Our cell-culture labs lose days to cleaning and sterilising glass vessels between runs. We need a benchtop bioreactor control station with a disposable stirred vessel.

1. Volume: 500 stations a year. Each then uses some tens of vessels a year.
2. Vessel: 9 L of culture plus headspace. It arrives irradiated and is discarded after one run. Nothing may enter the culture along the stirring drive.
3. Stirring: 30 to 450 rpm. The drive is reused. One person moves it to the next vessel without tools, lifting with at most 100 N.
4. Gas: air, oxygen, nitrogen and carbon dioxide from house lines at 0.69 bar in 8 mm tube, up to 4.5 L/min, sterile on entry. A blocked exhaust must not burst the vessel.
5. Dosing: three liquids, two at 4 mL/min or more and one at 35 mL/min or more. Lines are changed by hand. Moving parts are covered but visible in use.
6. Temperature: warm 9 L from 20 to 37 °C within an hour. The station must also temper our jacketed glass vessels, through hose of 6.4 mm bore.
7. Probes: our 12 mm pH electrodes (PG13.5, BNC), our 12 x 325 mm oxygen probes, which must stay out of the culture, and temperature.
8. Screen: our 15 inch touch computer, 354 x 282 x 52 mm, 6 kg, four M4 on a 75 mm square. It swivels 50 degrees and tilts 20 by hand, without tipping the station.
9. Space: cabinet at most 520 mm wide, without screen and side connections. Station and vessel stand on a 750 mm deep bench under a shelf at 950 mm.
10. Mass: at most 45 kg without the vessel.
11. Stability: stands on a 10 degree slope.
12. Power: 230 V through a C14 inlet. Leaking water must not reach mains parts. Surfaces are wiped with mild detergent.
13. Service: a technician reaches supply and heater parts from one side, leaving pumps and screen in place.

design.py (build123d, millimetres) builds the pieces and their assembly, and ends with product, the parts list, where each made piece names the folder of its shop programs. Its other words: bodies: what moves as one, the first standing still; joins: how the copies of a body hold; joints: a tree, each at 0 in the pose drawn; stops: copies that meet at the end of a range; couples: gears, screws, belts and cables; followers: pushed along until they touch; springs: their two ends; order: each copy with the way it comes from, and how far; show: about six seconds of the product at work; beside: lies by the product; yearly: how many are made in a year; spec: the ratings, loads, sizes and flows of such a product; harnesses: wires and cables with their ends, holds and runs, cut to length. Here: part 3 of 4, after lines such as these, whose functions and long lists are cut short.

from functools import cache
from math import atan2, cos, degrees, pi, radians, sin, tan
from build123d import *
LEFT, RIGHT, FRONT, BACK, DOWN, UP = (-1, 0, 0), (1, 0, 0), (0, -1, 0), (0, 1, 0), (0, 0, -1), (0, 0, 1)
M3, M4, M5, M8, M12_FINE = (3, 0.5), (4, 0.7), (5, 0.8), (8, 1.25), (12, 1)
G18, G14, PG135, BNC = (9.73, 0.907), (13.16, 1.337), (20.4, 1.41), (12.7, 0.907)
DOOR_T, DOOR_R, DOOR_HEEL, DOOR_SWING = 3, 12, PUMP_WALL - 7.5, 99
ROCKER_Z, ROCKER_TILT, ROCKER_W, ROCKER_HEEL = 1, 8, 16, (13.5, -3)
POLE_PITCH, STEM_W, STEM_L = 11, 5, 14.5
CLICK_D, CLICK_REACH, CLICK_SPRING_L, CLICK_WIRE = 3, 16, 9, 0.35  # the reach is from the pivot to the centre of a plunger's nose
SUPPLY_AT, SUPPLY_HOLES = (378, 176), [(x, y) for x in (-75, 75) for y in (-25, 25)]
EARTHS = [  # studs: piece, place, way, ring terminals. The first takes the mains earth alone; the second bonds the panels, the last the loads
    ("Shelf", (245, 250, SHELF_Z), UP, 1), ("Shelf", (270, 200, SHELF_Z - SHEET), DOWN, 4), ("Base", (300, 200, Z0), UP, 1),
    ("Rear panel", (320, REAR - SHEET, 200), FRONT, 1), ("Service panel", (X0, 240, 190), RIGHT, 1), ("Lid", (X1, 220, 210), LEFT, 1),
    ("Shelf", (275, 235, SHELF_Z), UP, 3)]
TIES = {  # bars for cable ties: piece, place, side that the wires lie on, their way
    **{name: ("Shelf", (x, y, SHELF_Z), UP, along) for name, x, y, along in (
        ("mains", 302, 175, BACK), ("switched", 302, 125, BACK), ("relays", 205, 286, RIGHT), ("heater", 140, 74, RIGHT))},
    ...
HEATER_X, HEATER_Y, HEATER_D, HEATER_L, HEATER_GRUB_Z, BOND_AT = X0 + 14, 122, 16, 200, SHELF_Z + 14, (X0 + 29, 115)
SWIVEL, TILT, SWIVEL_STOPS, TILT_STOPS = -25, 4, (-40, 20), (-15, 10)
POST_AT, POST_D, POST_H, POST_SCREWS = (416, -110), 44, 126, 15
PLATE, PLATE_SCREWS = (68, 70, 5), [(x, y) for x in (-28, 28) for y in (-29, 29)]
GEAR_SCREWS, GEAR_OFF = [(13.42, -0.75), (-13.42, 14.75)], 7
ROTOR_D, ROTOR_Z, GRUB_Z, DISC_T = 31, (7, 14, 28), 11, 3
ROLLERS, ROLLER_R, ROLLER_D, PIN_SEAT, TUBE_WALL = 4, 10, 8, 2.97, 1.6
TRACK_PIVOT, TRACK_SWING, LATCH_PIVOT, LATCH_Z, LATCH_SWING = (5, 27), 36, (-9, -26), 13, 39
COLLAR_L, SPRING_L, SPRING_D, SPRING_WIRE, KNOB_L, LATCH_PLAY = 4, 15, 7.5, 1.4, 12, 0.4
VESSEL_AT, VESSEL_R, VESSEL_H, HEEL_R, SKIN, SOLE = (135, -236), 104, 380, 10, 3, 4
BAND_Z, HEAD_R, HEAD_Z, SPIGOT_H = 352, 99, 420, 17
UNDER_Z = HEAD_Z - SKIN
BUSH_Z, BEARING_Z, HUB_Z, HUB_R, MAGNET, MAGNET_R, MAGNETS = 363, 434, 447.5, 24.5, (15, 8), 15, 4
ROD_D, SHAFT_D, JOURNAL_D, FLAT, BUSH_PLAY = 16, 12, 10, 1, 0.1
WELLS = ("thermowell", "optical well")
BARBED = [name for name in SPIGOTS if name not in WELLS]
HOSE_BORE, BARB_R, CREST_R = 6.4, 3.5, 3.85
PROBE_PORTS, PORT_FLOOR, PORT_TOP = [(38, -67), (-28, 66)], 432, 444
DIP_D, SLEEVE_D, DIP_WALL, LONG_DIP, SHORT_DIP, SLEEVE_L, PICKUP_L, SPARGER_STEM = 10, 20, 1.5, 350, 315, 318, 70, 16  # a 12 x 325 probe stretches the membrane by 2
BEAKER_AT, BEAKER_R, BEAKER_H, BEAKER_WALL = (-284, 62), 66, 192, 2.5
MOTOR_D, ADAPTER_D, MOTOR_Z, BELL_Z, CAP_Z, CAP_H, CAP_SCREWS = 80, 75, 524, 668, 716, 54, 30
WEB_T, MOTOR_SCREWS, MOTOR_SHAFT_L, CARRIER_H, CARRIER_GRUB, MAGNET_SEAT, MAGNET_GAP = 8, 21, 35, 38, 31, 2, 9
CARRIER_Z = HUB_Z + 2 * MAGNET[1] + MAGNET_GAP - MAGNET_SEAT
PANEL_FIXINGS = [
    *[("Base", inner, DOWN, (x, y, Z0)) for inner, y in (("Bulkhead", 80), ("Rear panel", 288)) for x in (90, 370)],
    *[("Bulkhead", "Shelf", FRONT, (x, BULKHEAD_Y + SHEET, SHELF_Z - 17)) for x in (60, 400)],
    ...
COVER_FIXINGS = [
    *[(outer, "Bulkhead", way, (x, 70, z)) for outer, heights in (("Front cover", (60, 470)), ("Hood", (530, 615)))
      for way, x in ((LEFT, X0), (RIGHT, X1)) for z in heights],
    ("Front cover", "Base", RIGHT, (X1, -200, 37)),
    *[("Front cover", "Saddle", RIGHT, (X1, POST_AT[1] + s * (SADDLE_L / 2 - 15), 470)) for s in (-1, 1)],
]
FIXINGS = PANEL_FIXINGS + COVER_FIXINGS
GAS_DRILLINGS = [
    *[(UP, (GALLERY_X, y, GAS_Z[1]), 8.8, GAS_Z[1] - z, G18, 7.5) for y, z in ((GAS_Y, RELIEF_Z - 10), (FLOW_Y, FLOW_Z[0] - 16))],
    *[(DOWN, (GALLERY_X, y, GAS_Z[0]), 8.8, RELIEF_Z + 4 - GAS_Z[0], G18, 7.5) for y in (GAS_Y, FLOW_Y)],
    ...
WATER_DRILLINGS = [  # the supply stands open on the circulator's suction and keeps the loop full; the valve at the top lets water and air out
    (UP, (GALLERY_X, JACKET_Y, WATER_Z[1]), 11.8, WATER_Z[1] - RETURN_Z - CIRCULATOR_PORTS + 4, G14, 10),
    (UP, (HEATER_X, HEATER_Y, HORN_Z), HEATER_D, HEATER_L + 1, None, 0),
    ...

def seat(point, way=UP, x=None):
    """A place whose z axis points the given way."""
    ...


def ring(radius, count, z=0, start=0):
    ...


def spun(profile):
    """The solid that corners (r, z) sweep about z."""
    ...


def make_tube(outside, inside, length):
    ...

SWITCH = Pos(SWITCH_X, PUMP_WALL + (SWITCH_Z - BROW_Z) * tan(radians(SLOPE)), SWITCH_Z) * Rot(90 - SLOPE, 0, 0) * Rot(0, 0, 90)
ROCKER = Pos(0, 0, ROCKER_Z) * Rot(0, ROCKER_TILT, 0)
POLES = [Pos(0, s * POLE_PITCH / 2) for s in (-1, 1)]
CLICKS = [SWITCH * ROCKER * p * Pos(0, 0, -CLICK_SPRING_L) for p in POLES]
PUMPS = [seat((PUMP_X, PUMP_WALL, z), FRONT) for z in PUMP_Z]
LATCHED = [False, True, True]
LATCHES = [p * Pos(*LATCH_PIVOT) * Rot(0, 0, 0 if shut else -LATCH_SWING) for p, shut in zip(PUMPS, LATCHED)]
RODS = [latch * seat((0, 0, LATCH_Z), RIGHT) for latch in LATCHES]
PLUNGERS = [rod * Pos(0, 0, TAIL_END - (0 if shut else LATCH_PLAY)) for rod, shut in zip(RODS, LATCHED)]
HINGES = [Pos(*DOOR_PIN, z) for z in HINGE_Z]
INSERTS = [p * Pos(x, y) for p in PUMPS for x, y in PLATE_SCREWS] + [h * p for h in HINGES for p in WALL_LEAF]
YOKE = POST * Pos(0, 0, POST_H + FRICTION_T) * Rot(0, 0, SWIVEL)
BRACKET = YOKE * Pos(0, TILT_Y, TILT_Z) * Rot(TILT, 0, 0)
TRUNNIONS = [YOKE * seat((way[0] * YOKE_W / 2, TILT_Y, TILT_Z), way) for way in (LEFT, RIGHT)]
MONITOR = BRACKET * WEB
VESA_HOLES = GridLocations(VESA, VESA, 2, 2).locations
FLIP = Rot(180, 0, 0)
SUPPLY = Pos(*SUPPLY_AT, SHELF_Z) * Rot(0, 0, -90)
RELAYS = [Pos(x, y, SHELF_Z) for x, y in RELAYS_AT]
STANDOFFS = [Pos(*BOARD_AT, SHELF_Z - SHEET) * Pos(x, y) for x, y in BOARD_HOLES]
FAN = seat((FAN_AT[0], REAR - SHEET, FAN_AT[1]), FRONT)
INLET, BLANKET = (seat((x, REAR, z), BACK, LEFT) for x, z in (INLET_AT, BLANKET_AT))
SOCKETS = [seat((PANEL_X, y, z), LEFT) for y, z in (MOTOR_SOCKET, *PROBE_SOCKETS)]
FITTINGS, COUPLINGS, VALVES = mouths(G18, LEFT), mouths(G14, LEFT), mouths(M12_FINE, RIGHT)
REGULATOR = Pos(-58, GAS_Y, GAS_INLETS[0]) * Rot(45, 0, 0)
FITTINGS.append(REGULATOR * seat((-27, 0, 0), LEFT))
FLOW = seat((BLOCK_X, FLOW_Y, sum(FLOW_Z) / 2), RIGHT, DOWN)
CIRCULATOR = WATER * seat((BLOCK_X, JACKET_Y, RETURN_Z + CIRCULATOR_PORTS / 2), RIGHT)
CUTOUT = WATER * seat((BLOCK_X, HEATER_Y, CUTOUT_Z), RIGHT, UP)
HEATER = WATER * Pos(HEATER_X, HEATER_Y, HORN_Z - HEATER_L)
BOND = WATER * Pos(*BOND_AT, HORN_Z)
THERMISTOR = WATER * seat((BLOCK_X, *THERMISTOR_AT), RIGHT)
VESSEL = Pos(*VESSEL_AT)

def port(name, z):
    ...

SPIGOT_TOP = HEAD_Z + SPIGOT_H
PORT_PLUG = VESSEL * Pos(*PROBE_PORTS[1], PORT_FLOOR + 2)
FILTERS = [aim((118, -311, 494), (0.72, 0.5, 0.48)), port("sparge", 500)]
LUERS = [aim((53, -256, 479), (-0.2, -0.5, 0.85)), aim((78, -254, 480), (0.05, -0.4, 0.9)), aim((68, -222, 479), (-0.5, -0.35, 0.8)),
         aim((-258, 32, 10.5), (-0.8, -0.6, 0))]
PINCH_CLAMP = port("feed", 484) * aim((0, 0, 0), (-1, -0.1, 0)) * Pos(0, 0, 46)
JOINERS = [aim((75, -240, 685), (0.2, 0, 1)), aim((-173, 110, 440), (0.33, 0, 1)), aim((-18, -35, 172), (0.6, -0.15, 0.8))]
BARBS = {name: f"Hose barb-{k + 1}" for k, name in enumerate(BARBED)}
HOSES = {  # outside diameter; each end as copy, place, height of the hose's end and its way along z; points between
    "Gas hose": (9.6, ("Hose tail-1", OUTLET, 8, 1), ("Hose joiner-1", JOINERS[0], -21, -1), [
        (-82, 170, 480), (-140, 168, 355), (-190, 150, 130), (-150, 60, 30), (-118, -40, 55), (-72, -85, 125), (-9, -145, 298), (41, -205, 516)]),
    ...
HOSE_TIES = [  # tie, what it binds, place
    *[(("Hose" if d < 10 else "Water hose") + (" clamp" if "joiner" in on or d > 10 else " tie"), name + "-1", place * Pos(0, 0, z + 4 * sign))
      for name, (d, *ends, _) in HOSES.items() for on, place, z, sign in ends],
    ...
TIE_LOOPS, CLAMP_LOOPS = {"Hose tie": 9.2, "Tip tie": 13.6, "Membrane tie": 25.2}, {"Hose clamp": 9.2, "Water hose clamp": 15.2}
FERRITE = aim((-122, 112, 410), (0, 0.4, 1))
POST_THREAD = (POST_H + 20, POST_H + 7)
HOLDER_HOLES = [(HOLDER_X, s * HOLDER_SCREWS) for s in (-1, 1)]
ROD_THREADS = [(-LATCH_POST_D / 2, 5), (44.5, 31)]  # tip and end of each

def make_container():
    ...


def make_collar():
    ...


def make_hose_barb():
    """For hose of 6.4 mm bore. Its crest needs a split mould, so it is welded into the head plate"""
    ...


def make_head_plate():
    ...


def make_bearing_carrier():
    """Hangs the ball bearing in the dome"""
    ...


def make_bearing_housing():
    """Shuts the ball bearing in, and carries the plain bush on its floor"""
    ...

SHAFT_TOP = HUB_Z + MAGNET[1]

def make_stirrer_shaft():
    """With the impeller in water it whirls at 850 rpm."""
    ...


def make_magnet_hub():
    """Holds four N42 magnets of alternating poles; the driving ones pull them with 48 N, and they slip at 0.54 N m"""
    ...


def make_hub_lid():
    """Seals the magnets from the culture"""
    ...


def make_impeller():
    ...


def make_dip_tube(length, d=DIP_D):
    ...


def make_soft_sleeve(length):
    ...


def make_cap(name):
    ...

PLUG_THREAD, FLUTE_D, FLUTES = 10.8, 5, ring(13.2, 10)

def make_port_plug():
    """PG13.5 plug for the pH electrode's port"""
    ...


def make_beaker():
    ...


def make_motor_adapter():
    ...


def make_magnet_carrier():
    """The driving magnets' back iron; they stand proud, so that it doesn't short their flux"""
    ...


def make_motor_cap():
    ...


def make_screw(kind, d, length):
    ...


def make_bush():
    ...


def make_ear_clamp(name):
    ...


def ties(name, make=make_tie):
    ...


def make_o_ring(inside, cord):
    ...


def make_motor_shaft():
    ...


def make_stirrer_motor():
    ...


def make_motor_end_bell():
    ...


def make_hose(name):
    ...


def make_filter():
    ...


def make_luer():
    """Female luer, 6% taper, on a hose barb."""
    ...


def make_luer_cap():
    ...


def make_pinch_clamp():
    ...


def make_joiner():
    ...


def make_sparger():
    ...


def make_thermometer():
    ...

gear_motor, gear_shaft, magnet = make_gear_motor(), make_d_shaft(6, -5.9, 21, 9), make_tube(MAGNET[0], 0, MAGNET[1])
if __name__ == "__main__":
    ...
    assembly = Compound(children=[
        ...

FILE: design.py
        VESSEL * make_container(),  # Container-1
        VESSEL * make_collar(),  # Collar-1
        VESSEL * make_head_plate(),  # Head plate-1
        *[port(name, HEAD_Z) * make_hose_barb() for name in BARBED],  # Hose barb
        VESSEL * make_bearing_carrier(),  # Bearing carrier-1
        VESSEL * make_bearing_housing(),  # Bearing housing-1
        VESSEL * Pos(0, 0, BEARING_Z) * make_tube(26, 15.2, 8),  # Bearing outer ring-1
        VESSEL * Pos(0, 0, BEARING_Z) * make_tube(15.1, JOURNAL_D, 8),  # Bearing inner ring-1
        VESSEL * Pos(0, 0, BUSH_Z) * make_bush(),  # Bush-1
        VESSEL * make_stirrer_shaft(),  # Stirrer shaft-1
        VESSEL * make_magnet_hub(),  # Magnet hub-1
        *[VESSEL * p * magnet for p in ring(MAGNET_R, MAGNETS, HUB_Z)],  # Driven magnet
        VESSEL * Pos(0, 0, SHAFT_TOP) * make_hub_lid(),  # Hub lid-1
        VESSEL * make_impeller(),  # Impeller-1
        *[port(name, UNDER_Z - LONG_DIP) * make_dip_tube(LONG_DIP) for name in ("harvest", "sparge")],  # Long dip tube
        *[port(name, UNDER_Z - SHORT_DIP) * make_dip_tube(SHORT_DIP) for name in ("thermowell", "optical well", "sample")],  # Short dip tube
        VESSEL * Pos(*PROBE_PORTS[0], PORT_FLOOR - SKIN - SLEEVE_L) * make_dip_tube(SLEEVE_L, SLEEVE_D),  # Sensor sleeve-1
        VESSEL * Pos(*PROBE_PORTS[0], PORT_FLOOR - SKIN - SLEEVE_L) * make_cap("Membrane cap"),  # Membrane cap-1
        *[port(name, UNDER_Z - SHORT_DIP) * make_cap("Well tip") for name in WELLS],  # Well tip
        port("harvest", 12) * make_soft_sleeve(PICKUP_L),  # Pickup tip-1
        port("sparge", UNDER_Z - LONG_DIP - SPARGER_STEM) * make_soft_sleeve(2 * SPARGER_STEM),  # Sparger sleeve-1
        port("sparge", UNDER_Z - LONG_DIP) * make_sparger(),  # Sparger-1
        *[port(name, SPIGOT_TOP) * FLIP * make_cap("Port cap") for name in ("harvest", "sample")],  # Port cap
        port("optical well", SPIGOT_TOP) * FLIP * make_cap("Well stopper"),  # Well stopper-1
        port("thermowell", UNDER_Z - SHORT_DIP) * make_thermometer(),  # Thermometer-1
        PORT_PLUG * make_port_plug(),  # Port plug-1
        PORT_PLUG * Pos(0, 0, -1) * make_o_ring(12, 2.5),  # Port O-ring-1
        *[p * make_filter() for p in FILTERS],  # Gas filter
        *[p * make_luer() for p in LUERS],  # Luer
        *[p * make_luer_cap() for p in LUERS],  # Luer cap
        PINCH_CLAMP * make_pinch_clamp(),  # Pinch clamp-1
        *[p * make_joiner() for p in JOINERS],  # Hose joiner
        Pos() * make_hose("Gas hose"),  # Gas hose-1
        Pos() * make_hose("Inlet hose"),  # Inlet hose-1
        Pos() * make_hose("Sparge hose"),  # Sparge hose-1
        Pos() * make_hose("Exhaust hose"),  # Exhaust hose-1
        Pos() * make_hose("Inoculum hose"),  # Inoculum hose-1
        Pos() * make_hose("Acid hose"),  # Acid hose-1
        Pos() * make_hose("Base hose"),  # Base hose-1
        Pos() * make_hose("Feed hose"),  # Feed hose-1
        Pos() * make_hose("Return hose"),  # Return hose-1
        Pos() * make_hose("Link hose"),  # Link hose-1
        Pos() * make_hose("Flow hose"),  # Flow hose-1
        *ties("Hose tie"),  # Hose tie
        *ties("Hose clamp", make_ear_clamp),  # Hose clamp
        *ties("Water hose clamp", make_ear_clamp),  # Water hose clamp
        *ties("Tip tie"),  # Tip tie
        *ties("Membrane tie"),  # Membrane tie
        FERRITE * spun([(4.5, -16), (12, -16, 5), (12, 16, 5), (4.5, 16)]),  # Ferrite-1
        Pos(*BEAKER_AT) * make_beaker(),  # Beaker-1

        VESSEL * Pos(0, 0, HEAD_Z) * make_motor_adapter(),  # Motor adapter-1
        VESSEL * Pos(0, 0, MOTOR_Z) * make_stirrer_motor(),  # Stirrer motor-1
        VESSEL * Pos(0, 0, BELL_Z) * make_motor_end_bell(),  # Motor end bell-1
        VESSEL * Pos(0, 0, MOTOR_Z) * Rot(0, 0, -90) * make_motor_shaft(),  # Motor shaft-1
        *[VESSEL * p * FLIP * make_screw("ISO4762", 5, 16) for p in ring(MOTOR_SCREWS, 4, MOTOR_Z - WEB_T, 45)],  # Motor screw
        VESSEL * Pos(0, 0, CARRIER_Z) * make_magnet_carrier(),  # Magnet carrier-1
        *[VESSEL * p * magnet for p in ring(MAGNET_R, MAGNETS, CARRIER_Z + MAGNET_SEAT - MAGNET[1])],  # Drive magnet
        VESSEL * seat((10.5, 0, CARRIER_Z + CARRIER_GRUB), RIGHT) * make_screw("ISO4026", 5, 6),  # Carrier set screw-1
        VESSEL * Pos(0, 0, CARRIER_Z) * FLIP * make_screw("ISO4762", 4, 25),  # Carrier screw-1
        VESSEL * Pos(0, 0, CAP_Z) * make_motor_cap(),  # Motor cap-1
        *[VESSEL * p * make_screw("ISO4762", 3, 60) for p in ring(CAP_SCREWS, 2, CAP_Z + CAP_H)],  # Cap screw
    ])


# ---------------------------------------------------------------- product: pieces

def thread(size, start, end, male=True):
    """start and end: points, or heights on the z axis."""
    start, end = ((0, 0, p) if isinstance(p, (int, float)) else p for p in (start, end))
    return {"male": male, "d": size[0], "pitch": size[1], "from": list(start), "to": list(end)}


def tapped(size, places, start, end):
    places = [p if isinstance(p, Location) else Pos(*p) for p in places]
    return [thread(size, at(p, z=start), at(p, z=end), False) for p in places]


def ports(drillings):
    return [t for out, mouth, _, _, size, deep in drillings if size for t in tapped(size, [seat(mouth, out)], 0, -deep)]


def at(place, x=0, y=0, z=0):
    return [round(v, 3) for v in (place * Pos(x, y, z)).position]


def way(place, local=UP):
    return [round(v, 5) for v in (place * Pos(*local)).position - place.position]


def made(material, finish, *threads, **more):
    return {"material": material, "finish": finish, **({"threads": threads} if threads else {}), **more}


def bought(name, material, finish, grams, *threads, **more):
    return made(material, finish, *threads, bought=name, grams=grams, **more)


AL_SHEET, AL_BAR, ACETAL, PS, STAINLESS = "aluminium 5052-H32", "aluminium 6061-T6", "acetal (POM)", "PS medical", "stainless steel 303"
STRONG_STAINLESS = "stainless steel 17-4PH"  # bar that is sold aged, H1150
BLACK, SILVER, AXIS = "black anodised", "#b9b6b3 paint", [(0, 0)]
MADE = {
    **dict.fromkeys(("Base", "Bulkhead", "Shelf", "Rear panel", "Roof", "Saddle"), made(AL_SHEET, "aluminium")),
    **dict.fromkeys(("Service panel", "Lid"), made(AL_SHEET, SILVER)),
    **dict.fromkeys(("Front cover", "Hood"), made("cast polyurethane", SILVER)),
    "Door": made("PET", "clear"),
    "Control board": made("FR4", "green"),
    "Gas manifold": made(AL_BAR, "aluminium", *ports(GAS_DRILLINGS)),
    "Water block": made(AL_BAR, "nickel", *ports(WATER_DRILLINGS)),
    "Screen post": made(AL_BAR, BLACK, thread(M8, *POST_THREAD), *tapped(M5, ring(POST_SCREWS, 4, start=45), 0, 12)),
    "Screen yoke": made("structural steel S355", "blackened steel"),
    **dict.fromkeys(("Screen bracket", "Rotor disc"), made(AL_SHEET, BLACK)),
    **dict.fromkeys(("Friction washer", "Swivel washer", "Roller", "Tube holder", "Motor cap"), made(ACETAL, "black plastic")),
    "Pump plate": made(AL_BAR, BLACK, *tapped(M3, HOLDER_HOLES, 0, PLATE[2]), *tapped(M4, [TRACK_PIVOT], 0, PLATE[2])),
    "Pump rotor": made(AL_BAR, BLACK, *tapped(M3, AXIS, 22, ROTOR_Z[2]), *tapped(M3, [seat((0, 0, GRUB_Z), BACK)], 3, ROTOR_D / 2)),
    **dict.fromkeys(("Track", "Plunger"), made(AL_BAR, BLACK)),
    "Track post": made(STRONG_STAINLESS, "stainless steel", thread(M4, 0, PLATE[2])),
    "Latch post": made(STAINLESS, "stainless steel", *tapped(M4, [seat((0, 0, LATCH_Z), RIGHT)], -3.5, 3.5)),
    "Latch rod": made(STRONG_STAINLESS, "stainless steel", *[thread(M4, *ends) for ends in ROD_THREADS]),
    "Latch spring": made("stainless steel 304", "stainless steel"),
    "Latch knob": made(AL_BAR, BLACK, *tapped(M4, AXIS, 0, KNOB_L)),
    **dict.fromkeys(("Container", "Bearing carrier", "Bearing housing", "Stirrer shaft", "Magnet hub", "Hub lid", "Impeller"), made(PS, "clear")),
    **dict.fromkeys(("Collar", "Long dip tube", "Short dip tube", "Sensor sleeve"), made(PS, "#d9d7d8 plastic")),
    "Head plate": made(PS, "#1a1790 plastic", *tapped(PG135, PROBE_PORTS, PORT_FLOOR, PORT_TOP)),
    "Hose barb": made(PS, "#1a1790 plastic"),
    **dict.fromkeys(("Pickup tip", "Sparger sleeve", "Well tip", "Membrane cap", "Well stopper"), made("silicone", "#ecebe4 plastic")),
    "Port cap": made("silicone", "#1a1790 plastic"),
    "Port plug": made("PP medical", "white plastic", thread(PG135, 0, PLUG_THREAD)),
    "Beaker": made("borosilicate glass 3.3", "clear"),
    "Motor adapter": made(AL_BAR, "aluminium"),
    "Magnet carrier": made("free-cutting steel 11SMnPb30", "nickel", *tapped(M5, [seat((0, 0, CARRIER_GRUB), RIGHT)], 5, 12)),
}
STANDARD = {
    "ISO7380 M4x10": ("Relay screw", "Block screw", "Screen screw"), "ISO7380 M4x6": ("Supply screw",), "ISO7380 M4x8": ("Panel screw",),
    "ISO7380 M4x12": ("Cover screw", "Spacer screw"), "ISO7380 M5x20": ("Post screw",), "ISO7380 M6x12": ("Foot screw",), "ISO7380 M8x25": ("Tilt bolt",),
    "ISO7045 M3x6": ("Hinge screw", "Cut-out screw"), "ISO7045 M3x8": ("Board screw", "Rotor screw", "Earth screw"),
    "ISO7045 M3x10": ("Plate screw", "Door screw"), "ISO7045 M3x25": ("Holder screw",), "ISO4762 M3x60": ("Cap screw",),
    "ISO4762 M4x20": ("Circulator screw",), "ISO4762 M4x25": ("Carrier screw",), "ISO4762 M4x30": ("Controller screw",), "ISO4762 M5x16": ("Motor screw",),
    "ISO4026 M3x10": ("Rotor set screw",), "ISO4026 M4x12": ("Heater set screw",), "ISO4026 M5x6": ("Carrier set screw",),
    "ISO10642 M3x8": ("Gear screw",), "TAPPING 4.8x13": ("Fan screw",), "DIN6799 4": ("E-clip",),
    "GLAND M12": ("Cable gland",), "ISO10511 M3": ("Door nut",), "ISO10511 M4": ("Earth nut",), "ISO7040 M8": ("Lock nut",),
    "NYLON M3": ("Door washer",), "ISO7089 M8": ("Pivot washer",), "DIN137 M4": ("Supply washer",),
    "CLINCH M4": ("Panel nut", "Relay nut"), "CLINCH M6": ("Foot nut",), "STANDOFF M3x10": ("Standoff",), "STUD M4x12": ("Earth stud",),
    "ISO2338 3x24": ("Roller pin",), "ISO2338 5x18": ("Stop pin",), "MAGNET 15x8": ("Drive magnet", "Driven magnet"),
    "ORING 8x2": ("Block O-ring",), "ORING 12x2.5": ("Port O-ring",),
}
HINGE = "torque hinge 24 x 33, 0.15 N m, for M3"
MAINS_SWITCH = "lit rocker switch 52 x 28, cut-out 46 x 22, 2-pole, 16 A, 230 V, 5 N, with springs of free length 12, 0.9 N/mm"
PANEL_PC, AXIAL_FAN = "touch screen computer 15 inch, VESA 75, 24 V 30 W", "case fan 80 mm, 25 deep, 24 V 2.4 W"
SLOW, FAST = "pump gear motor 37, 24 V 7 W, 12 rpm, 1 N m", "pump gear motor 37, 24 V 7 W, 100 rpm, 0.35 N m"
MOTOR = "permanent-magnet DC motor 80 mm with speed sensor, 24 V 60 W, 1200 rpm, 0.45 N m"
BEARING = "ball bearing 10 x 26 x 8, polymer races, glass balls"
PRESSURE, DIAL = "pressure regulator G1/8, 0 to 1 bar", "pressure gauge 63, 0 to 1 bar, G1/8 below"
M12, M16, M20, M36 = (12, 1.5), (16, 1.5), (20, 1.5), (36, 1.5)
UNITS = {
    "Foot": bought("rubber foot 38 x 20, screw hole M6, 36 kg", "rubber", "black rubber", 28),
    "Grommet": bought("push-fit rubber grommet 20 x 15 for 2 mm sheet", "rubber", "black rubber", 2, flexible=True),
    "Insert": bought("knurled cast-in insert M3 x 6", "brass", "brass", 0.28, *tapped(M3, AXIS, 0, -6)),
    "Cover washer": bought("heavy washer M4, DIN 7349, 4.3 x 12 x 1.6", "steel", "zinc steel", 1.2),
    "Cover shim": bought("self-adhesive shim washer 4.3 x 12 x 1.5, nylon, from a set of 0.5 to 3", "pa66", "white plastic", 0.2),
    "Block spacer": bought("round spacer M4 x 3, bore 4.3, outside 10, glass-filled nylon", "PA6-GF30", "black plastic", 0.3),
    "Earth washer": bought("spring lock washer M3, DIN 127 B, 3.1 x 6.2 x 0.8", "spring steel", "zinc steel", 0.1),
    "Wave washer": bought("wave spring washer 6.2 x 10 x 0.15, for 6 mm shaft, 20 N", "stainless spring steel 301", "stainless steel", 0.1),
    "Hinge wall leaf": bought(HINGE, "stainless steel 304", "stainless steel", 6),
    "Hinge door leaf": bought(HINGE, "stainless steel 304", "stainless steel", 5),
    "Mains switch": bought(MAINS_SWITCH, "pa66", "black plastic", 22),
    "Rocker": bought(MAINS_SWITCH, "pc", "#7fc58a plastic", 4),
    "Switch spring": bought(MAINS_SWITCH, "spring steel", "steel", 0.1),
    "Switch plunger": bought(MAINS_SWITCH, "pa66", "white plastic", 0.06),
    "Contact blade": bought(MAINS_SWITCH, "brass", "silver", 0.3),
    "Mains inlet": bought("IEC appliance inlet C14, 10 A, with fuse T5A 5 x 20, snap-in, 2 mm panel", "pa66", "black plastic", 16),
    "Power supply": bought("enclosed power supply 24 V 200 W, 8.8 A, 215 x 115 x 30", "aluminium", "aluminium", 660, *tapped(M4, SUPPLY_HOLES, 0, 5)),
    "Heater relay": bought("solid state relay 10 A, 24 to 380 V AC, control 3 to 32 V DC", "pbt", "white plastic", 100),
    "Blanket outlet": bought("IEC appliance outlet C13, sheet F, 10 A, snap-in, 2 mm panel", "pa66", "black plastic", 12),
    "Fan": bought(AXIAL_FAN, "pbt", "black plastic", 44),
    "Fan rotor": bought(AXIAL_FAN, "pbt", "dark grey plastic", 30),
    "Motor socket": bought("circular panel socket M20, 6 pins, 8 A", "brass", "nickel", 30, thread(M20, -15, 0), thread(M20, 5, 16)),
    "Motor socket nut": bought("hex lock nut M20x1.5, 24 across flats, 3 high", "brass", "nickel", 4, *tapped(M20, AXIS, 0, 3)),
    "Motor plug": bought("circular cable plug M20, 6 pins, 8 A", "brass", "nickel", 90, *tapped(M20, AXIS, 5, 16)),
    "Signal socket": bought("circular connector M12 A, 4 pins, panel, front mount, 4 A", "brass", "nickel", 21, thread(M16, -15, 0)),
    "Socket nut": bought("hex lock nut M16x1.5, 19 across flats, 3 high", "brass", "nickel", 3, *tapped(M16, AXIS, 0, 3)),
    "Electrode socket": bought("BNC panel socket, insulated from the panel, PTFE, 1/2-28", "brass", "nickel", 12, thread(BNC, -12, 0)),
    "Electrode socket nut": bought("hex lock nut 1/2-28, 16 across flats, 3 high", "brass", "nickel", 2, *tapped(BNC, AXIS, 0, 3)),
    "Gland nut": bought("hex lock nut M12x1.5, 15 across flats, 2.8 high", "brass", "nickel", 2, *tapped(M12, AXIS, 0, 2.8)),
    "Gallery plug": bought("screw plug DIN908 G1/8, stainless, with seal", "stainless steel 304", "stainless steel", 6, thread(G18, -6, 0)),
    "Water plug": bought("screw plug DIN908 G1/4, stainless, with seal", "stainless steel 304", "stainless steel", 12, thread(G14, -6, 0)),
    "Solenoid valve": bought("cartridge solenoid valve 2/2, M12x1 with its seals, closed at rest, 24 V 2.5 W", "stainless steel 316", "black plastic", 60,
                             thread(M12_FINE, -7, 0)),
    "Relief valve": bought("pressure relief valve G1/8, opens at 0.2 bar, 20 L/min, for oxygen", "stainless steel 316", "stainless steel", 22, thread(G18, -6, 0)),
    "Push-in fitting": bought("push-in pneumatic fitting G1/8 for 8 mm tube", "brass", "nickel", 14, thread(G18, -6, 0)),
    "Water coupling": bought("quick coupling G1/4 with seal and hose tail 6.4 mm", "stainless steel 316", "stainless steel", 85, thread(G14, -8, 0)),
    "Flow controller": bought("surface mount mass flow controller, ports 92, 5 slm, 24 V 4 W", "stainless steel 316", "grey paint", 800),
    "Circulation pump": bought("circulation pump, manifold mount, 24 V 12 W, 5 L/min", "pps", "black plastic", 220),
    "Cartridge heater": bought("cartridge heater 16 x 200, 230 V 500 W, 110 unheated at the leads", "stainless steel 304", "stainless steel", 180),
    "Block thermistor": bought("screw-in NTC thermistor sensor 10k, M4, potted, with leads", "stainless steel 304", "stainless steel", 4, thread(M4, -6, 0)),
    "Thermal cut-out": bought("bimetal disc thermostat, 90 C, hand-reset thermal cut-out, 10 A", "phenolic", "black plastic", 6),
    "Nipple": bought("long hexagon nipple G1/8 x 48", "brass", "nickel", 28, thread(G18, -6, 0), thread(G18, 36, 42)),
    "Regulator body": bought(PRESSURE, "zinc", "#4a3a28 paint", 130, *tapped(G18, [seat((0, 0, 0), w) for w in (LEFT, RIGHT, BACK)], 19, 27),
                             *tapped(M36, AXIS, 8, 14)),
    "Regulator bonnet": bought(PRESSURE, "acetal", "black plastic", 50, thread(M36, 8, 14)),
    "Regulator adjuster": bought(PRESSURE, "steel", "zinc steel", 15),
    "Gauge": bought(DIAL, "stainless steel 304", "stainless steel", 110, thread(G18, (0, -51, 0), (0, -57, 0))),
    "Gauge dial": bought(DIAL, "aluminium", "white paint", 8),
    "Disc spring": bought("disc spring DIN 2093 A, 16 x 8.2 x 0.9, 1010 N", "spring steel", "blackened steel", 1),
    "Screen": bought(PANEL_PC, "ABS", "#262422 plastic", 5500, *tapped(M4, VESA_HOLES, 0, 9)),
    "Screen glass": bought(PANEL_PC, "glass", "#efe9da paint", 500),
    **{f"{speed} gear motor": bought(unit, "steel", "zinc steel", 158, *tapped(M3, GEAR_SCREWS, 0, -4)) for speed, unit in (("Slow", SLOW), ("Fast", FAST))},
    **{f"{speed} gear shaft": bought(unit, "steel", "steel", 7) for speed, unit in (("Slow", SLOW), ("Fast", FAST))},
    **dict.fromkeys(("Bearing outer ring", "Bearing inner ring"), bought(BEARING, "PP", "white plastic", 2)),
    "Bush": bought("flanged plain bush 12 x 14 x 9, flange 20, food-grade plastic", "UHMW-PE", "white plastic", 0.5),
    "Sparger": bought("porous sparger 16 x 22 on a 10 mm barb, 15 micron pores", "HDPE", "white plastic", 3),
    **{name: bought(f"cable tie 2.5 x 160, nylon, 80 N, drawn to {d}", "pa66", "white plastic", 0.2, flexible=True) for name, d in TIE_LOOPS.items()},
    "Thermometer": bought("Pt100 probe 4 x 335 with lead", "stainless steel 316", "stainless steel", 25),
    "Gas filter": bought("disc gas filter 50 mm, 0.2 micron, hose barbs", "PP", "#f2efe2 plastic", 18),
    "Luer": bought("female luer with barb for 6.4 mm hose", "PP", "#f2efe2 plastic", 1),
    "Luer cap": bought("male luer cap", "PP", "#f2efe2 plastic", 1),
    "Pinch clamp": bought("tube pinch clamp for 10 mm hose", "PP", "#f2efe2 plastic", 4),
    "Hose joiner": bought("in-line hose coupling with barbs for 6.4 mm hose", "PP", "#e9e2b8 plastic", 9),
    **{name: bought(f"ear hose clip 5 wide, stainless, closed to {d}", "stainless steel 304", "stainless steel", round(d / 10, 1)) for name, d in CLAMP_LOOPS.items()},
    "Hose tail": bought("hose tail G1/8 for 6.4 mm hose", "stainless steel 316", "stainless steel", 11, thread(G18, -6, 0)),
    **{name: {"bought": f"silicone hose {d} x {HOSE_BORE}, {name.lower()}", "material": "silicone", "tube": d, "flexible": True,
              "finish": "#e6e1c8 plastic" if d > 10 else "#d8d9d2 plastic"} for name, (d, *_) in HOSES.items()},
    "Ferrite": bought("clip-on ferrite sleeve for 9 mm cable", "ferrite", "black plastic", 35),
    "Stirrer motor": bought(MOTOR, "steel", "black paint", 2200, *tapped(M5, ring(MOTOR_SCREWS, 4, start=45), 0, 10)),
    "Motor end bell": bought(MOTOR, "aluminium", "aluminium", 400, *tapped(M3, ring(CAP_SCREWS, 2), CAP_Z - BELL_Z - 8, CAP_Z - BELL_Z + 2)),
    "Motor shaft": bought(MOTOR, "steel", "steel", 35, *tapped(M4, AXIS, -MOTOR_SHAFT_L, 10 - MOTOR_SHAFT_L)),
}
PIECES = {**{name: {"folder": name.lower().replace(" ", "_"), **piece} for name, piece in MADE.items()},
          **{name: {"bought": size} for size, names in STANDARD.items() for name in names}, **UNITS}


# ---------------------------------------------------------------- product: bodies, joints, order

def copies(name, count, group=0):
    """The names of a piece's first count copies, or of a later group of as many."""
    return [f"{name}-{group * count + k + 1}" for k in range(count)]


def first(*names):
    return [f"{name}-1" for name in names]


def joint(name, kind, on, place, axis=UP, **more):
    return {"name": name, "type": kind, "on": on, "moves": name, "at": at(place), "axis": way(place, axis), **more}


def stop(name, value, *between):
    return {"joint": name, "at": value, "between": between}


def put(names, side=None, travel=40, **more):
    return {"put": [names] if isinstance(names, str) else names, **({"from": side, "travel": travel} if side else {}), **more}


def group(name, side, travel, *steps):
    return [{"group": name, "steps": steps}, put("@" + name, side, travel)]


def fasteners(name, fixings, chosen, sign):
    return [put(names, [sign * v for v in side], 12) for side in (DOWN, FRONT, BACK, LEFT, RIGHT, UP)
            if (names := [f"{name}-{k + 1}" for k, f in enumerate(fixings) if f[2] == side and chosen(f)])]


PANELS = ["Base", "Bulkhead", "Shelf", "Rear panel", "Service panel", "Front cover", "Roof", "Hood", "Saddle", "Lid"]


def with_nuts(panel):
    """The earth nuts come off again to take their rings"""
    earths = [step for k, (piece, _, side, _) in enumerate(EARTHS) if piece == panel
              for step in (put(f"Earth stud-{k + 1}", [-v for v in side]), put(f"Earth nut-{k + 1}", side))]
    return [put(panel + "-1"), *fasteners("Panel nut", FIXINGS, lambda f: f[1] == panel, -1), *earths]


def screwed(panel):
    return [step for name, fixings in (("Panel screw", PANEL_FIXINGS), ("Cover washer", COVER_FIXINGS), ("Cover screw", COVER_FIXINGS))
            for step in fasteners(name, fixings, lambda f: max(f[:2], key=PANELS.index) == panel, 1)]


def tied(*names):
    """The copies of these ties, each with what it binds."""
    return {f"{name}-{k + 1}": copy for name in names for k, copy in enumerate(bound for tie, bound, _ in HOSE_TIES if tie == name)}


DIP_TUBES = [*copies("Long dip tube", 2), *copies("Short dip tube", 3), "Sensor sleeve-1"]
TUBE_ENDS = ["Pickup tip-1", "Sparger sleeve-1", "Well tip-1", "Well tip-2", "Membrane cap-1"]
BODIES = {
    "station": ["Base-1"],  # it takes in the vessel, which stands on the bench and hangs on it only by a hose and cables
    "door": ["Door-1", *copies("Hinge door leaf", 2), *copies("Door screw", 4), *copies("Door washer", 4), *copies("Door nut", 4)],
    "rocker": ["Rocker-1"], "fan": ["Fan rotor-1"], "regulator": ["Regulator adjuster-1"],
    "swivel": ["Screen yoke-1", *copies("Tilt bolt", 2), *copies("Friction washer", 2),
               *[f"{name}-{k}" for name in ("Disc spring", "Pivot washer", "Lock nut") for k in (2, 3)]],
    "tilt": [*first("Screen bracket", "Screen", "Screen glass"), *copies("Screen screw", 4)],
    "stirrer": [*first("Stirrer shaft", "Bearing inner ring", "Magnet hub", "Hub lid", "Impeller"), *copies("Driven magnet", MAGNETS)],
    "plug": ["Port plug-1"], "ferrite": ["Ferrite-1"],
    "drive": [*first("Motor adapter", "Stirrer motor", "Motor end bell", "Motor cap"), *copies("Motor screw", 4), *copies("Cap screw", 2)],
    "motor": [*first("Motor shaft", "Magnet carrier", "Carrier set screw", "Carrier screw"), *copies("Drive magnet", MAGNETS)],
}

JOINTS = [
    joint("door", "hinge", "station", HINGES[0], range=[0, DOOR_SWING], holds_by=first("Hinge wall leaf", "Hinge door leaf")),
    joint("rocker", "hinge", "station", SWITCH * ROCKER, FRONT, range=[0, 2 * ROCKER_TILT], holds_by=first("Switch plunger", "Contact blade")),
    joint("fan", "hinge", "station", FAN),
    joint("regulator", "hinge", "station", REGULATOR, holds_by=first("Regulator bonnet", "Regulator adjuster")),
    joint("swivel", "hinge", "station", YOKE, range=[a - SWIVEL for a in SWIVEL_STOPS], holds_by=["Swivel washer-1", "Screen yoke-1"]),
    joint("tilt", "hinge", "swivel", BRACKET, RIGHT, range=[a - TILT for a in TILT_STOPS], holds_by=["Friction washer-2", "Screen bracket-1"]),
    joint("stirrer", "hinge", "station", VESSEL * Pos(0, 0, BEARING_Z)),
    joint("plug", "screw", "station", PORT_PLUG, range=[0, 2560], pitch=PG135[1], comes_out=True),
    joint("ferrite", "hinge", "station", FERRITE, slack=True),  # it is clipped round the motor cable
    joint("drive", "slide", "station", VESSEL * Pos(0, 0, HEAD_Z), range=[0, 45], loose=True),
    joint("motor", "hinge", "drive", VESSEL * Pos(0, 0, MOTOR_Z)),
]
STOPS = [*[stop("door", a, "Door-1", "Front cover-1") for a in (0, DOOR_SWING)],
         *[stop("rocker", a, "Rocker-1", "Mains switch-1") for a in (0, 2 * ROCKER_TILT)],
         *[stop("swivel", a - SWIVEL, "Screen yoke-1", "Stop pin-1") for a in SWIVEL_STOPS],
         *[stop("tilt", a - TILT, "Screen bracket-1", "Screen yoke-1") for a in TILT_STOPS]]
# Thread locker holds the set screws, the rotor, gear, motor, carrier and cap screws, the track posts and the latch rods and knobs
# Thread sealant holds and seals the nipple and the gauge
JOINS = [
    *[[f"Earth stud-{k + 1}", piece + "-1", "press"] for k, (piece, *_) in enumerate(EARTHS)],
    *[[f"Panel nut-{k + 1}", f[1] + "-1", "press"] for k, f in enumerate(FIXINGS)],
    *[[name, host + "-1", how] for host, how, names in (
        ("Base", "press", copies("Foot nut", 4)),
        ("Shelf", "press", [*copies("Standoff", len(STANDOFFS)), *copies("Relay nut", 4)]), ("Bearing housing", "press", ["Bush-1"]),
        ("Shelf", "snap", ["Grommet-1"]), ("Bulkhead", "snap", copies("Grommet", 4)[1:]), ("Bulkhead", "glue", copies("Cover shim", 4)),
        ("Front cover", "overmould", copies("Insert", len(INSERTS))), ("Front cover", "snap", ["Mains switch-1"]),
        ("Rear panel", "snap", first("Mains inlet", "Blanket outlet")), ("Screen post", "press", ["Stop pin-1"]),
        # Flat faces are welded by infrared; the sockets and the shaft are fused with solvent
        ("Collar", "weld", first("Container", "Head plate")), ("Head plate", "weld", ["Bearing carrier-1", *DIP_TUBES, *BARBS.values()]),
        ("Bearing carrier", "weld", ["Bearing housing-1"]), ("Stirrer shaft", "weld", first("Magnet hub", "Impeller")),
        ("Magnet hub", "weld", ["Hub lid-1"]), ("Head plate", "press", ["Well stopper-1"]),
        ("Head plate", "rests", ["Thermometer-1"]), ("Magnet carrier", "glue", copies("Drive magnet", MAGNETS))) for name in names],
    *[[end, tube, "press"] for end, tube in zip(TUBE_ENDS, DIP_TUBES[:4] + DIP_TUBES[5:])], ["Sparger-1", "Sparger sleeve-1", "press"],
    ["Port cap-1", BARBS["harvest"], "press"], ["Port cap-2", BARBS["sample"], "press"],
    *[[cap, luer, "press"] for cap, luer in zip(copies("Luer cap", 4), copies("Luer", 4))],  # these and the port caps come off by hand
    *[[name + "-1", tail[0], "press"] for name, hose in HOSES.items() for tail in hose[1:3]],
    *[[tie, bound, "clamp"] for tie, bound in tied(*TIE_LOOPS, *CLAMP_LOOPS).items()],
    ["Pinch clamp-1", "Feed hose-1", "clamp"],
]
SPRINGS, FOLLOWERS, PUMP_STEPS = [], [], []
CLICK_PARTS = [[f"{name}-{k + 1}" for name in ("Switch spring", "Switch plunger", "Contact blade")] for k in range(len(POLES))]
for click, (spring, plunger, blade) in zip(CLICKS, CLICK_PARTS):
    sliding = plunger.lower()
    BODIES["rocker"] += [spring]
    BODIES[sliding] = [plunger]
    JOINTS += [joint(sliding, "slide", "rocker", click, range=[-0.5, 1.5])]
    FOLLOWERS += [{"joint": sliding, "between": [plunger, blade], "toward": -1}]
    SPRINGS += [{"copy": spring, "from": [sliding, at(click)], "to": ["rocker", at(click, z=CLICK_SPRING_L)]}]
GEAR_MOTORS = ["Slow gear motor-1", "Slow gear motor-2", "Fast gear motor-1"]
for k, (pump, shut, motor) in enumerate(zip(PUMPS, LATCHED, GEAR_MOTORS)):
    plate, rotor, grub, disc, screw, track, washer, pivot, post, clip, rod, plunger, spring, knob, holder = (f"{name}-{k + 1}" for name in (
        "Pump plate", "Pump rotor", "Rotor set screw", "Rotor disc", "Rotor screw", "Track", "Wave washer", "Track post", "Latch post", "E-clip",
        "Latch rod", "Plunger", "Latch spring", "Latch knob", "Tube holder"))
    turning, swinging, latching, sliding = (f"{name} {k + 1}" for name in ("pump", "track", "latch", "plunger"))
    shaft, pins, rollers, along = motor.replace("motor", "shaft"), copies("Roller pin", ROLLERS, k), copies("Roller", ROLLERS, k), way(RODS[k])
    opened, seated = (LATCH_SWING, -LATCH_PLAY) if shut else (0, 0)
    BODIES |= {turning: [shaft, rotor, grub, disc, screw, *pins], swinging: [track], latching: [post, clip, rod, knob, spring], sliding: [plunger],
               **{name.lower(): [name] for name in rollers}}
    JOINTS += [
        joint(turning, "hinge", "station", pump),
        *[joint(name.lower(), "hinge", turning, pump * p) for name, p in zip(rollers, ring(ROLLER_R, ROLLERS, ROTOR_Z[1], 45))],
        joint(latching, "hinge", "station", LATCHES[k], DOWN, range=[opened - LATCH_SWING, opened], after={"door": 90}, holds_by=[plunger, track]),
        joint(sliding, "slide", latching, PLUNGERS[k], range=[seated, seated + 2]),
        joint(swinging, "hinge", "station", pump * Pos(*TRACK_PIVOT), range=[0, TRACK_SWING], after={"door": 90, latching: opened},
              holds_by=[washer, track])]
    STOPS += [stop(latching, opened, knob, "Front cover-1"), stop(latching, opened - LATCH_SWING, plunger, track),
              stop(swinging, 0, track, post), stop(swinging, TRACK_SWING, track, copies("Plate screw", 4, k)[-1])]
    FOLLOWERS += [{"joint": sliding, "between": [plunger, track], "toward": -1}]
    SPRINGS += [{"copy": spring, "from": [sliding, at(PLUNGERS[k], z=COLLAR_L)], "to": [latching, at(PLUNGERS[k], z=COLLAR_L + SPRING_L)]}]
    JOINS += [[pin, rotor, "press"] for pin in pins]
    lever = [put(name, along, 50) for name in (rod, plunger, spring, knob)]
    PUMP_STEPS += group(
        turning, FRONT, 110, put(plate), put([motor, shaft], BACK), put(copies("Gear screw", 2, k), FRONT),
        put(rotor, FRONT), put(grub, UP), put(pins, FRONT), put(rollers, FRONT), put(disc, FRONT), put(screw, FRONT),
        put(post, FRONT), put(clip, [-v for v in along], 7), put(washer, FRONT), put(track, RIGHT), put(pivot, FRONT),
        *([] if shut else lever), put(holder, FRONT), put(copies("Holder screw", 2, k), FRONT))
    PUMP_STEPS += [put(copies("Plate screw", 4, k), FRONT), *(lever if shut else [])]

ORDER = [
    *with_nuts("Base"), put(copies("Foot nut", 4), UP), put(copies("Foot", 4), DOWN), put(copies("Foot screw", 4), DOWN),
    *group("bulkhead", UP, 60, *with_nuts("Bulkhead"), put(copies("Grommet", 4)[1:], FRONT), put(copies("Cover shim", 4), LEFT)),
    *screwed("Bulkhead"),
    *group("shelf", BACK, 260, *with_nuts("Shelf"), put([*copies("Standoff", len(STANDOFFS)), *copies("Relay nut", 4)], DOWN),
           put([*copies("Heater relay", 2), *first("Grommet", "Power supply", "Control board")], UP), put(copies("Supply washer", 4), DOWN),
           put(copies("Supply screw", 4), DOWN), put([*copies("Relay screw", 4), *copies("Board screw", len(STANDOFFS))], UP)), *screwed("Shelf"),
    *group("rear", BACK, 60, *with_nuts("Rear panel"), put(first("Fan", "Fan rotor"), FRONT),
           put([*copies("Fan screw", 4), *first("Mains inlet", "Blanket outlet")], BACK)), *screwed("Rear panel"),
    *group("services", LEFT, 200, *with_nuts("Service panel"),
           *group("gas", RIGHT, 40, put("Gas manifold-1"), put(copies("Gallery plug", 2), UP), put(copies("Gallery plug", 2, 1), DOWN),
                  put("Gallery plug-5", BACK), put([*copies("Solenoid valve", 4), *copies("Block O-ring", 2)], RIGHT),
                  put("Flow controller-1", RIGHT), put(copies("Controller screw", 4), RIGHT, 140)),
           put(copies("Block spacer", 4), RIGHT),
           *group("water", RIGHT, 70, put("Water block-1"), put(first("Water plug", "Cartridge heater"), UP, HEATER_L + 10),
                  put(copies("Gallery plug", 7)[5:], BACK), put([*copies("Push-in fitting", 5)[3:], *copies("Water coupling", 2)], LEFT),
                  put(["Solenoid valve-5", *first("Thermal cut-out", "Block thermistor", "Heater set screw"), *copies("Block O-ring", 2, 1)], RIGHT),
                  put("Circulation pump-1", RIGHT), put([*copies("Circulator screw", 2), *copies("Cut-out screw", 2)], RIGHT, 80),
                  *group("bond", UP, 40, put("Earth screw-1"), put("Earth washer-1", DOWN))),
           put([*copies("Block screw", 2), *copies("Spacer screw", 4), *copies("Signal socket", 3),
                *first("Motor socket", "Electrode socket")], LEFT),
           put([*copies("Socket nut", 3), *first("Motor socket nut", "Electrode socket nut")], RIGHT)), *screwed("Service panel"),
    put([*copies("Push-in fitting", 3), *first("Nipple", "Hose tail", "Relief valve")], LEFT),
    *group("cover", FRONT, 360, put("Front cover-1"), put(copies("Insert", len(INSERTS)), FRONT), *PUMP_STEPS,
           put(sum(CLICK_PARTS, first("Mains switch", "Rocker")), way(SWITCH))), *screwed("Front cover"),
    put("Roof-1", UP), *screwed("Roof"),
    *group("hood", UP, 230, put("Hood-1"), put("Screen post-1", UP), *group("saddle", DOWN, 60, *with_nuts("Saddle")),
           put(copies("Post screw", 4), DOWN), put("Stop pin-1", UP), put("Cable gland-1", FRONT), put("Gland nut-1", BACK)),
    *screwed("Hood"), *screwed("Saddle"), *group("lid", RIGHT, 60, *with_nuts("Lid")), *screwed("Lid"),
    *[put(name, UP) for name in first("Swivel washer", "Screen yoke", "Pivot washer", "Disc spring", "Lock nut")],
    *group("screen", way(MONITOR), 80, put(first("Screen", "Screen glass")), put("Screen bracket-1", way(MONITOR, DOWN)),
           put(copies("Screen screw", 4), way(MONITOR, DOWN), 60)),
    put(copies("Friction washer", 2), UP),
    *[step for k, p in enumerate(TRUNNIONS) for step in (
        put(f"Tilt bolt-{k + 1}", way(p, DOWN), 30),
        *[put(name, way(p)) for name in (f"Pivot washer-{k + 2}", f"Disc spring-{k + 2}", f"Lock nut-{k + 2}")])],
    *[put([f"Hinge wall leaf-{k}", f"Hinge door leaf-{k}"], FRONT, 50) for k in (1, 2)], put(copies("Hinge screw", 4), FRONT, 50),
    put(copies("Door nut", 4), FRONT, 50),  # the hinges stand open while the door is bolted on
    put("Door-1", FRONT), put(copies("Door washer", 4), RIGHT), put(copies("Door screw", 4), RIGHT),
    *group("regulator", LEFT, 30, put(first("Regulator body", "Regulator bonnet", "Regulator adjuster")),
           put(first("Gauge", "Gauge dial"), way(REGULATOR, BACK)), put(f"Push-in fitting-{len(FITTINGS)}", LEFT)),
    # The vessel's pieces are washed and joined in a clean room; with its lines and filters on, it is bagged and irradiated
    *group("vessel", UP, 60, put("Head plate-1"), put([*BARBS.values()], UP),
           *group("stirrer", DOWN, 60, put("Bearing carrier-1"), put(first("Bearing outer ring", "Bearing inner ring"), DOWN),
                  *group("housing", DOWN, 40, put("Bearing housing-1"), put("Bush-1", UP, 90)), put("Stirrer shaft-1", DOWN, 110),
                  put("Magnet hub-1", UP), put(copies("Driven magnet", MAGNETS), UP), put("Hub lid-1", UP), put("Impeller-1", DOWN, 60)),
           put(DIP_TUBES, DOWN), put(TUBE_ENDS, DOWN), put("Sparger-1", DOWN, 20), put([*tied("Tip tie", "Membrane tie")], in_place="tied"),
           put("Collar-1", DOWN, 400), put("Container-1", DOWN, 400),
           put([*copies("Port cap", 2), *first("Well stopper", "Port O-ring")], UP), put("Port plug-1", UP)),
    put("Thermometer-1", UP, 350),
    *group("drive", UP, 60, put(first("Stirrer motor", "Motor end bell", "Motor shaft")), put("Motor cap-1", UP), put(copies("Cap screw", 2), UP, 70),
           put("Motor adapter-1", DOWN), put(copies("Motor screw", 4), DOWN, 120),
           *group("coupling", DOWN, 100, put("Magnet carrier-1"), put(copies("Drive magnet", MAGNETS), DOWN)),
           put("Carrier screw-1", DOWN, 90), put("Carrier set screw-1", RIGHT)),
    put("Motor plug-1", LEFT), put("Beaker-1", UP),
    put("Sparge hose-1", UP), put([*copies("Gas filter", 2), *copies("Luer", 3), "Pinch clamp-1", "Ferrite-1"], UP, 15),
    *group("line end", UP, 200, put("Luer-4"), put("Luer cap-4", way(LUERS[3]))),
    *[put(cap, way(p), 10) for cap, p in zip(copies("Luer cap", 3), LUERS)],
    put(copies("Hose joiner", len(JOINERS)), LEFT),
    *[put(name, in_place="threaded") for name in first(*HOSES) if name != "Sparge hose-1"],  # bent by hand and pushed onto their barbs
    put([*tied("Hose tie")], in_place="tied"), put([*tied(*CLAMP_LOOPS)], in_place="threaded"),
]

# ---------------------------------------------------------------- product: wires and hoses

def end(on, by, point, out, **more):
    return {"on": on, "by": by, "at": point, "out": out, **more}


def header(ref):
    return {"board": "Control board-1", "ref": ref, "fitted_in_place": True}


def tie(name, off=3):
    piece, point, side, along = TIES[name]
    return {"tie": piece + "-1", "at": at(seat(point, side), z=off), "along": along}


def earth(k, out):
    return end(f"Earth stud-{k + 1}", "ring M4", EARTHS[k][1], out, row=EARTHS[k][2])


def pushed_in(k):
    return end(f"Push-in fitting-{k + 1}", "fitting", at(FITTINGS[k], z=19), LEFT)


def free(point, out):
    return {"by": "open", "at": point, "out": out}


def harness(name, after, ends, holds, runs, wires=(), cables=()):
    return {"name": name, **({"after": after} if after else {}), "ends": ends, "holds": holds, "runs": runs, "wires": wires, "cables": cables}


def pairs(loads, size, amps):
    """Fused plus and switched minus from the board: branch, net, first pin, end."""
    return [[net, f"board.{pin + k}", f"{to}.{k + 1}", f"{size} {colour}", amps] for branch, switched, pin, to in loads
            for k, (net, colour) in enumerate((("+24V_" + branch, "red"), (switched, "black")))]


def line(name, kind, d, start, run, finish, holds=None, **more):
    return harness(name, None, {"a": start, "b": finish}, holds or {}, [["a", *run, "b"]], [], [{"kind": kind, "d": d, "from": "a", "to": "b", **more}])


def cores(nets, colours, amps):
    return [[net, str(k + 1), str(k + 1), colour, load] for k, (net, colour, load) in enumerate(zip(nets, colours, amps))]


GASES, PROBES = ["AIR", "O2", "N2", "CO2"], [("RTD_IN", "RTD_HI", "RTD_LO", "RTD_OUT"), ("LEVEL", "LEVEL_RET")]
MOTOR_CORES = cores(("+24V_STIR", "STIR", "+5V", "SPEED", "GND"), ("red", "black", "orange", "white", "grey"), (2.5, 2.5, 0.02, 0.01, 0.02))
BROWN, BLUE, EARTH = (f"0.75 mm2 {colour}" for colour in ("brown", "blue", "green-yellow"))
BONDS = {"base": (BACK, 270), "rear": (UP, 110), "service": (UP, 310), "lid": (UP, 290)}  # way out of the ring, length
HARNESSES = [
    # In the cabinet
    harness("Mains", "@services", {
        "inlet": end("Mains inlet-1", "spade 6.3", at(INLET, 0, 4, -32), FRONT,
                     pins={"L": at(INLET, -7, 3, -32), "N": at(INLET, 7, 3, -32), "PE": at(INLET, 0, 7, -32)}),
        "switch": end("Mains switch-1", "spade 6.3", at(SWITCH, z=-31), way(SWITCH, DOWN),
                      pins={str(k + 1): at(SWITCH * p, z=-31) for k, p in enumerate(GridLocations(12, POLE_PITCH, 2, 2).locations)}),
        "supply": end("Power supply-1", "ferrule", at(SUPPLY, 99, 38, 17), UP, row=RIGHT, pitch=9.5),
        "stud": earth(0, FRONT), "bond": earth(6, FRONT),
        **{f"relay{k + 1}": end(f"Heater relay-{k + 1}", "ferrule", at(p, -23, 0, 23), UP, row=BACK, pitch=28) for k, p in enumerate(RELAYS)},
        # The plastic vessel is warmed by a wrap-round blanket of up to 500 W on this outlet, in place of the cartridge; none is fitted
        "outlet": end("Blanket outlet-1", "spade 6.3", at(BLANKET, z=-28), FRONT,
                      pins={"L": at(BLANKET, -7, -2, -28), "N": at(BLANKET, 7, -2, -28), "PE": at(BLANKET, 0, 2, -28)}),
        "cutout": end("Thermal cut-out-1", "spade 6.3", at(CUTOUT, z=20), RIGHT, row=UP, pitch=12),
        "heater": end("Cartridge heater-1", "lead", at(HEATER, z=HEATER_L), UP, row=BACK, pitch=5),
        "block": end("Earth screw-1", "ring M3", at(BOND), FRONT, row=UP)},
        {"t1": tie("mains", 4), "t2": tie("switched", 4), "t3": tie("relays"), "t4": tie("heater")},
        [["inlet", 150, "t1"], ["inlet", 165, (262, 212, 355), "stud"], ["t1", 51, "t2"], {"via": ["t2", 230, (305, 90, 335), (370, 85, 385), "supply"], "cover": "ties"},
         {"via": ["t2", 560, (302, 95, 340), (375, 105, 425), (400, 56, 440), (410, -70, 400), "switch"], "cover": "sleeve"},
         ["t1", 185, (295, 250, 312), "t3"], ["t1", 60, "bond"], ["t3", 120, (165, 282, 350), "relay1"], ["t3", 195, (100, 284, 350), "relay2"],
         {"via": ["t1", 180, "outlet"], "cover": "ties"}, {"via": ["t2", 205, (285, 80, 305), "t4"], "cover": "sleeve"},
         ["t4", 195, (50, 85, 380), "heater"], ["t4", 100, (105, 95, 335), "cutout"], ["t4", 140, (60, 75, 340), "block"]],
        [["L", "inlet.L", "switch.1", BROWN, 3.2], ["N", "inlet.N", "switch.2", BLUE, 3.2],
         ["L1", "switch.3", "supply.1", BROWN, 3.2], ["N1", "switch.4", "supply.2", BLUE, 3.2],
         ["L1", "supply.1", "relay1.1", BROWN, 2.2], ["L2", "relay1.2", "cutout.1", BROWN, 2.2],
         ["L1", "relay1.1", "relay2.1", BROWN, 2.2], ["L4", "relay2.2", "outlet.L", BROWN, 2.2], ["N1", "outlet.N", "switch.4", BLUE, 2.2],
         ["L3", "cutout.2", "heater.1", BROWN + " silicone", 2.2], ["N1", "heater.2", "supply.2", BLUE + " silicone", 2.2],
         ["PE", "stud.1", "inlet.PE", EARTH], *[["PE", "bond.1", to, EARTH] for to in ("supply.3", "block.1", "outlet.PE")]]),
    harness("Bonding", "@services", {"shelf": earth(1, BACK), **{name: earth(k + 2, out) for k, (name, (out, _)) in enumerate(BONDS.items())}},
            {"y": {"at": (270, 235, 255), "along": DOWN}}, [["shelf", 55, "y"], *[["y", length, name] for name, (_, length) in BONDS.items()]],
            [["PE", "shelf.1", name + ".1", EARTH] for name in BONDS]),
    harness("Board supply", "@services", {"board": header("J1"), "supply": end("Power supply-1", "ferrule", at(SUPPLY, 99, -5, 17), UP, row=RIGHT, pitch=9.5)},
            {}, [["board", 235, (255, 170, 365), (345, 105, 360), "supply"]],
            [["VIN", "board.1", "supply.1", "AWG18 red", 6], ["GND", "board.2", "supply.2", "AWG18 black", 6]]),
    harness("Stirrer", "@services", {"board": header("J2"), "socket": end("Motor socket-1", "solder", at(SOCKETS[0], z=-15), RIGHT, row=BACK, pitch=3)},
            {"t": tie("stirrer")}, [["board", 95, "t", 200, (100, 120, 455), "socket"]],
            [[net, "board." + a, "socket." + b, "AWG20 " + colour, amps] for net, a, b, colour, amps in MOTOR_CORES]),
    harness("Dosing pumps", "@services", {"board": header("J3"), **{
        f"m{k}": end(motor, "spade 2.8", at(p, 0, GEAR_OFF, -60.8), BACK, row=RIGHT, pitch=22) for k, (motor, p) in enumerate(zip(GEAR_MOTORS, PUMPS))}},
        {"t1": tie("pumps"), "t2": tie("tower")},
        [{"via": ["board", 90, "t1", 310, (250, 75, 430), (315, 90, 422), (340, 56, 420), (370, 28, 400), "t2"], "cover": "ties"},
         *[{"via": ["t2", length, f"m{k}"], "cover": "twisted"} for k, length in enumerate((340, 345, 400))]],
        pairs([(f"P{k + 1}", f"P{k + 1}", 2 * k + 1, f"m{k}") for k in range(3)], "AWG22", 0.3)),
    harness("Gas valves", "@services", {"board": header("J4"), **{
        gas: end(f"Solenoid valve-{k + 1}", "lead", at(VALVES[k], z=38), RIGHT) for k, gas in enumerate(GASES)}}, {"t": tie("gas")},
        [{"via": ["board", 235, "t"], "cover": "ties"}, *[["t", length, gas] for gas, length in zip(GASES, (150, 125, 105, 100))]],
        pairs([("GAS", gas, 2 * k + 1, gas) for k, gas in enumerate(GASES)], "AWG24", 0.1)),
    harness("Gas flow", "@services", {"board": header("J5"), "unit": end("Flow controller-1", "D-sub 9", at(FLOW, z=126), RIGHT, row=UP)}, {},
            [{"via": ["board", 295, (225, 175, 500), "unit"], "cover": "twisted"}],
            [[net, f"board.{k + 1}", f"unit.{pin}", "AWG24 " + colour, 0.2] for k, (net, pin, colour) in enumerate(
                (("+24V_AUX", 7, "red"), ("GND", 4, "black"), ("SET", 3, "white"), ("FLOW", 2, "grey")))]),
    harness("Water", "@services", {
        "board": header("J6"), "pump": end("Circulation pump-1", "lead", at(CIRCULATOR, z=62), RIGHT),
        "valve": end("Solenoid valve-5", "lead", at(VALVES[4], z=38), RIGHT), "sensor": end("Block thermistor-1", "lead", at(THERMISTOR, z=12), RIGHT)},
        {"y": {"at": (95, 215, 245), "along": RIGHT}},
        [{"via": ["board", 190, (65, 203, 350), (45, 215, 299), "y"], "cover": "ties"}, ["y", 55, "valve"], ["y", 200, (140, 175, 150), "pump"],
         ["y", 140, (115, 175, 200), "sensor"]],
        [*pairs([("WATER", "CIRC", 1, "pump"), ("WATER", "COOL", 3, "valve")], "AWG22", 0.5),
         ["BLOCK", "board.6", "sensor.1", "AWG26 white PTFE"], ["GND", "board.7", "sensor.2", "AWG26 grey PTFE"]]),
    harness("Fan", "@services", {"board": header("J7"), "fan": end("Fan-1", "lead", at(FAN, 0, -40, 5), DOWN)}, {"t": tie("fan", 1.6)},
            [["board", 210, "t", 130, "fan"]], pairs([("AUX", "GND", 1, "fan")], "AWG24", 0.1)),
    harness("Relay", "@services", {"board": header("J8"), **{
        f"r{k + 1}": end(f"Heater relay-{k + 1}", "ferrule", at(p, 23, 0, 23), UP, row=BACK, pitch=26) for k, p in enumerate(RELAYS)}},
        {"y": {"at": (172, 205, 355), "along": (0, 0.7, 0.7)}}, [["board", 41, "y"], ["y", 65, "r1"], ["y", 120, (140, 225, 380), "r2"]],
        pairs([("AUX", "HEAT", 1, "r1"), ("AUX", "BLANKET", 4, "r2")], "AWG22", 0.02)),
    harness("Probes", "@services", {"board": header("J10"), **{
        f"s{k}": end(f"Signal socket-{k + 1}", "solder", at(p, z=-15), RIGHT, row=UP, pitch=3) for k, p in enumerate(SOCKETS[1:3])}},
        {"y": {"at": (75, 175, 425), "along": (-0.6, 0.6, 0.5)}},
        [{"via": ["board", 160, (125, 135, 385), "y"], "cover": "braid"}, *[{"via": ["y", length, f"s{k}"], "cover": "twisted"} for k, length in enumerate((65, 75))]],
        [[net, f"board.{4 * k + n + 1}", f"s{k}.{n + 1}", f"AWG26 {('white', 'grey')[n % 2]} PTFE"] for k, nets in enumerate(PROBES)
         for n, net in enumerate(nets)]),
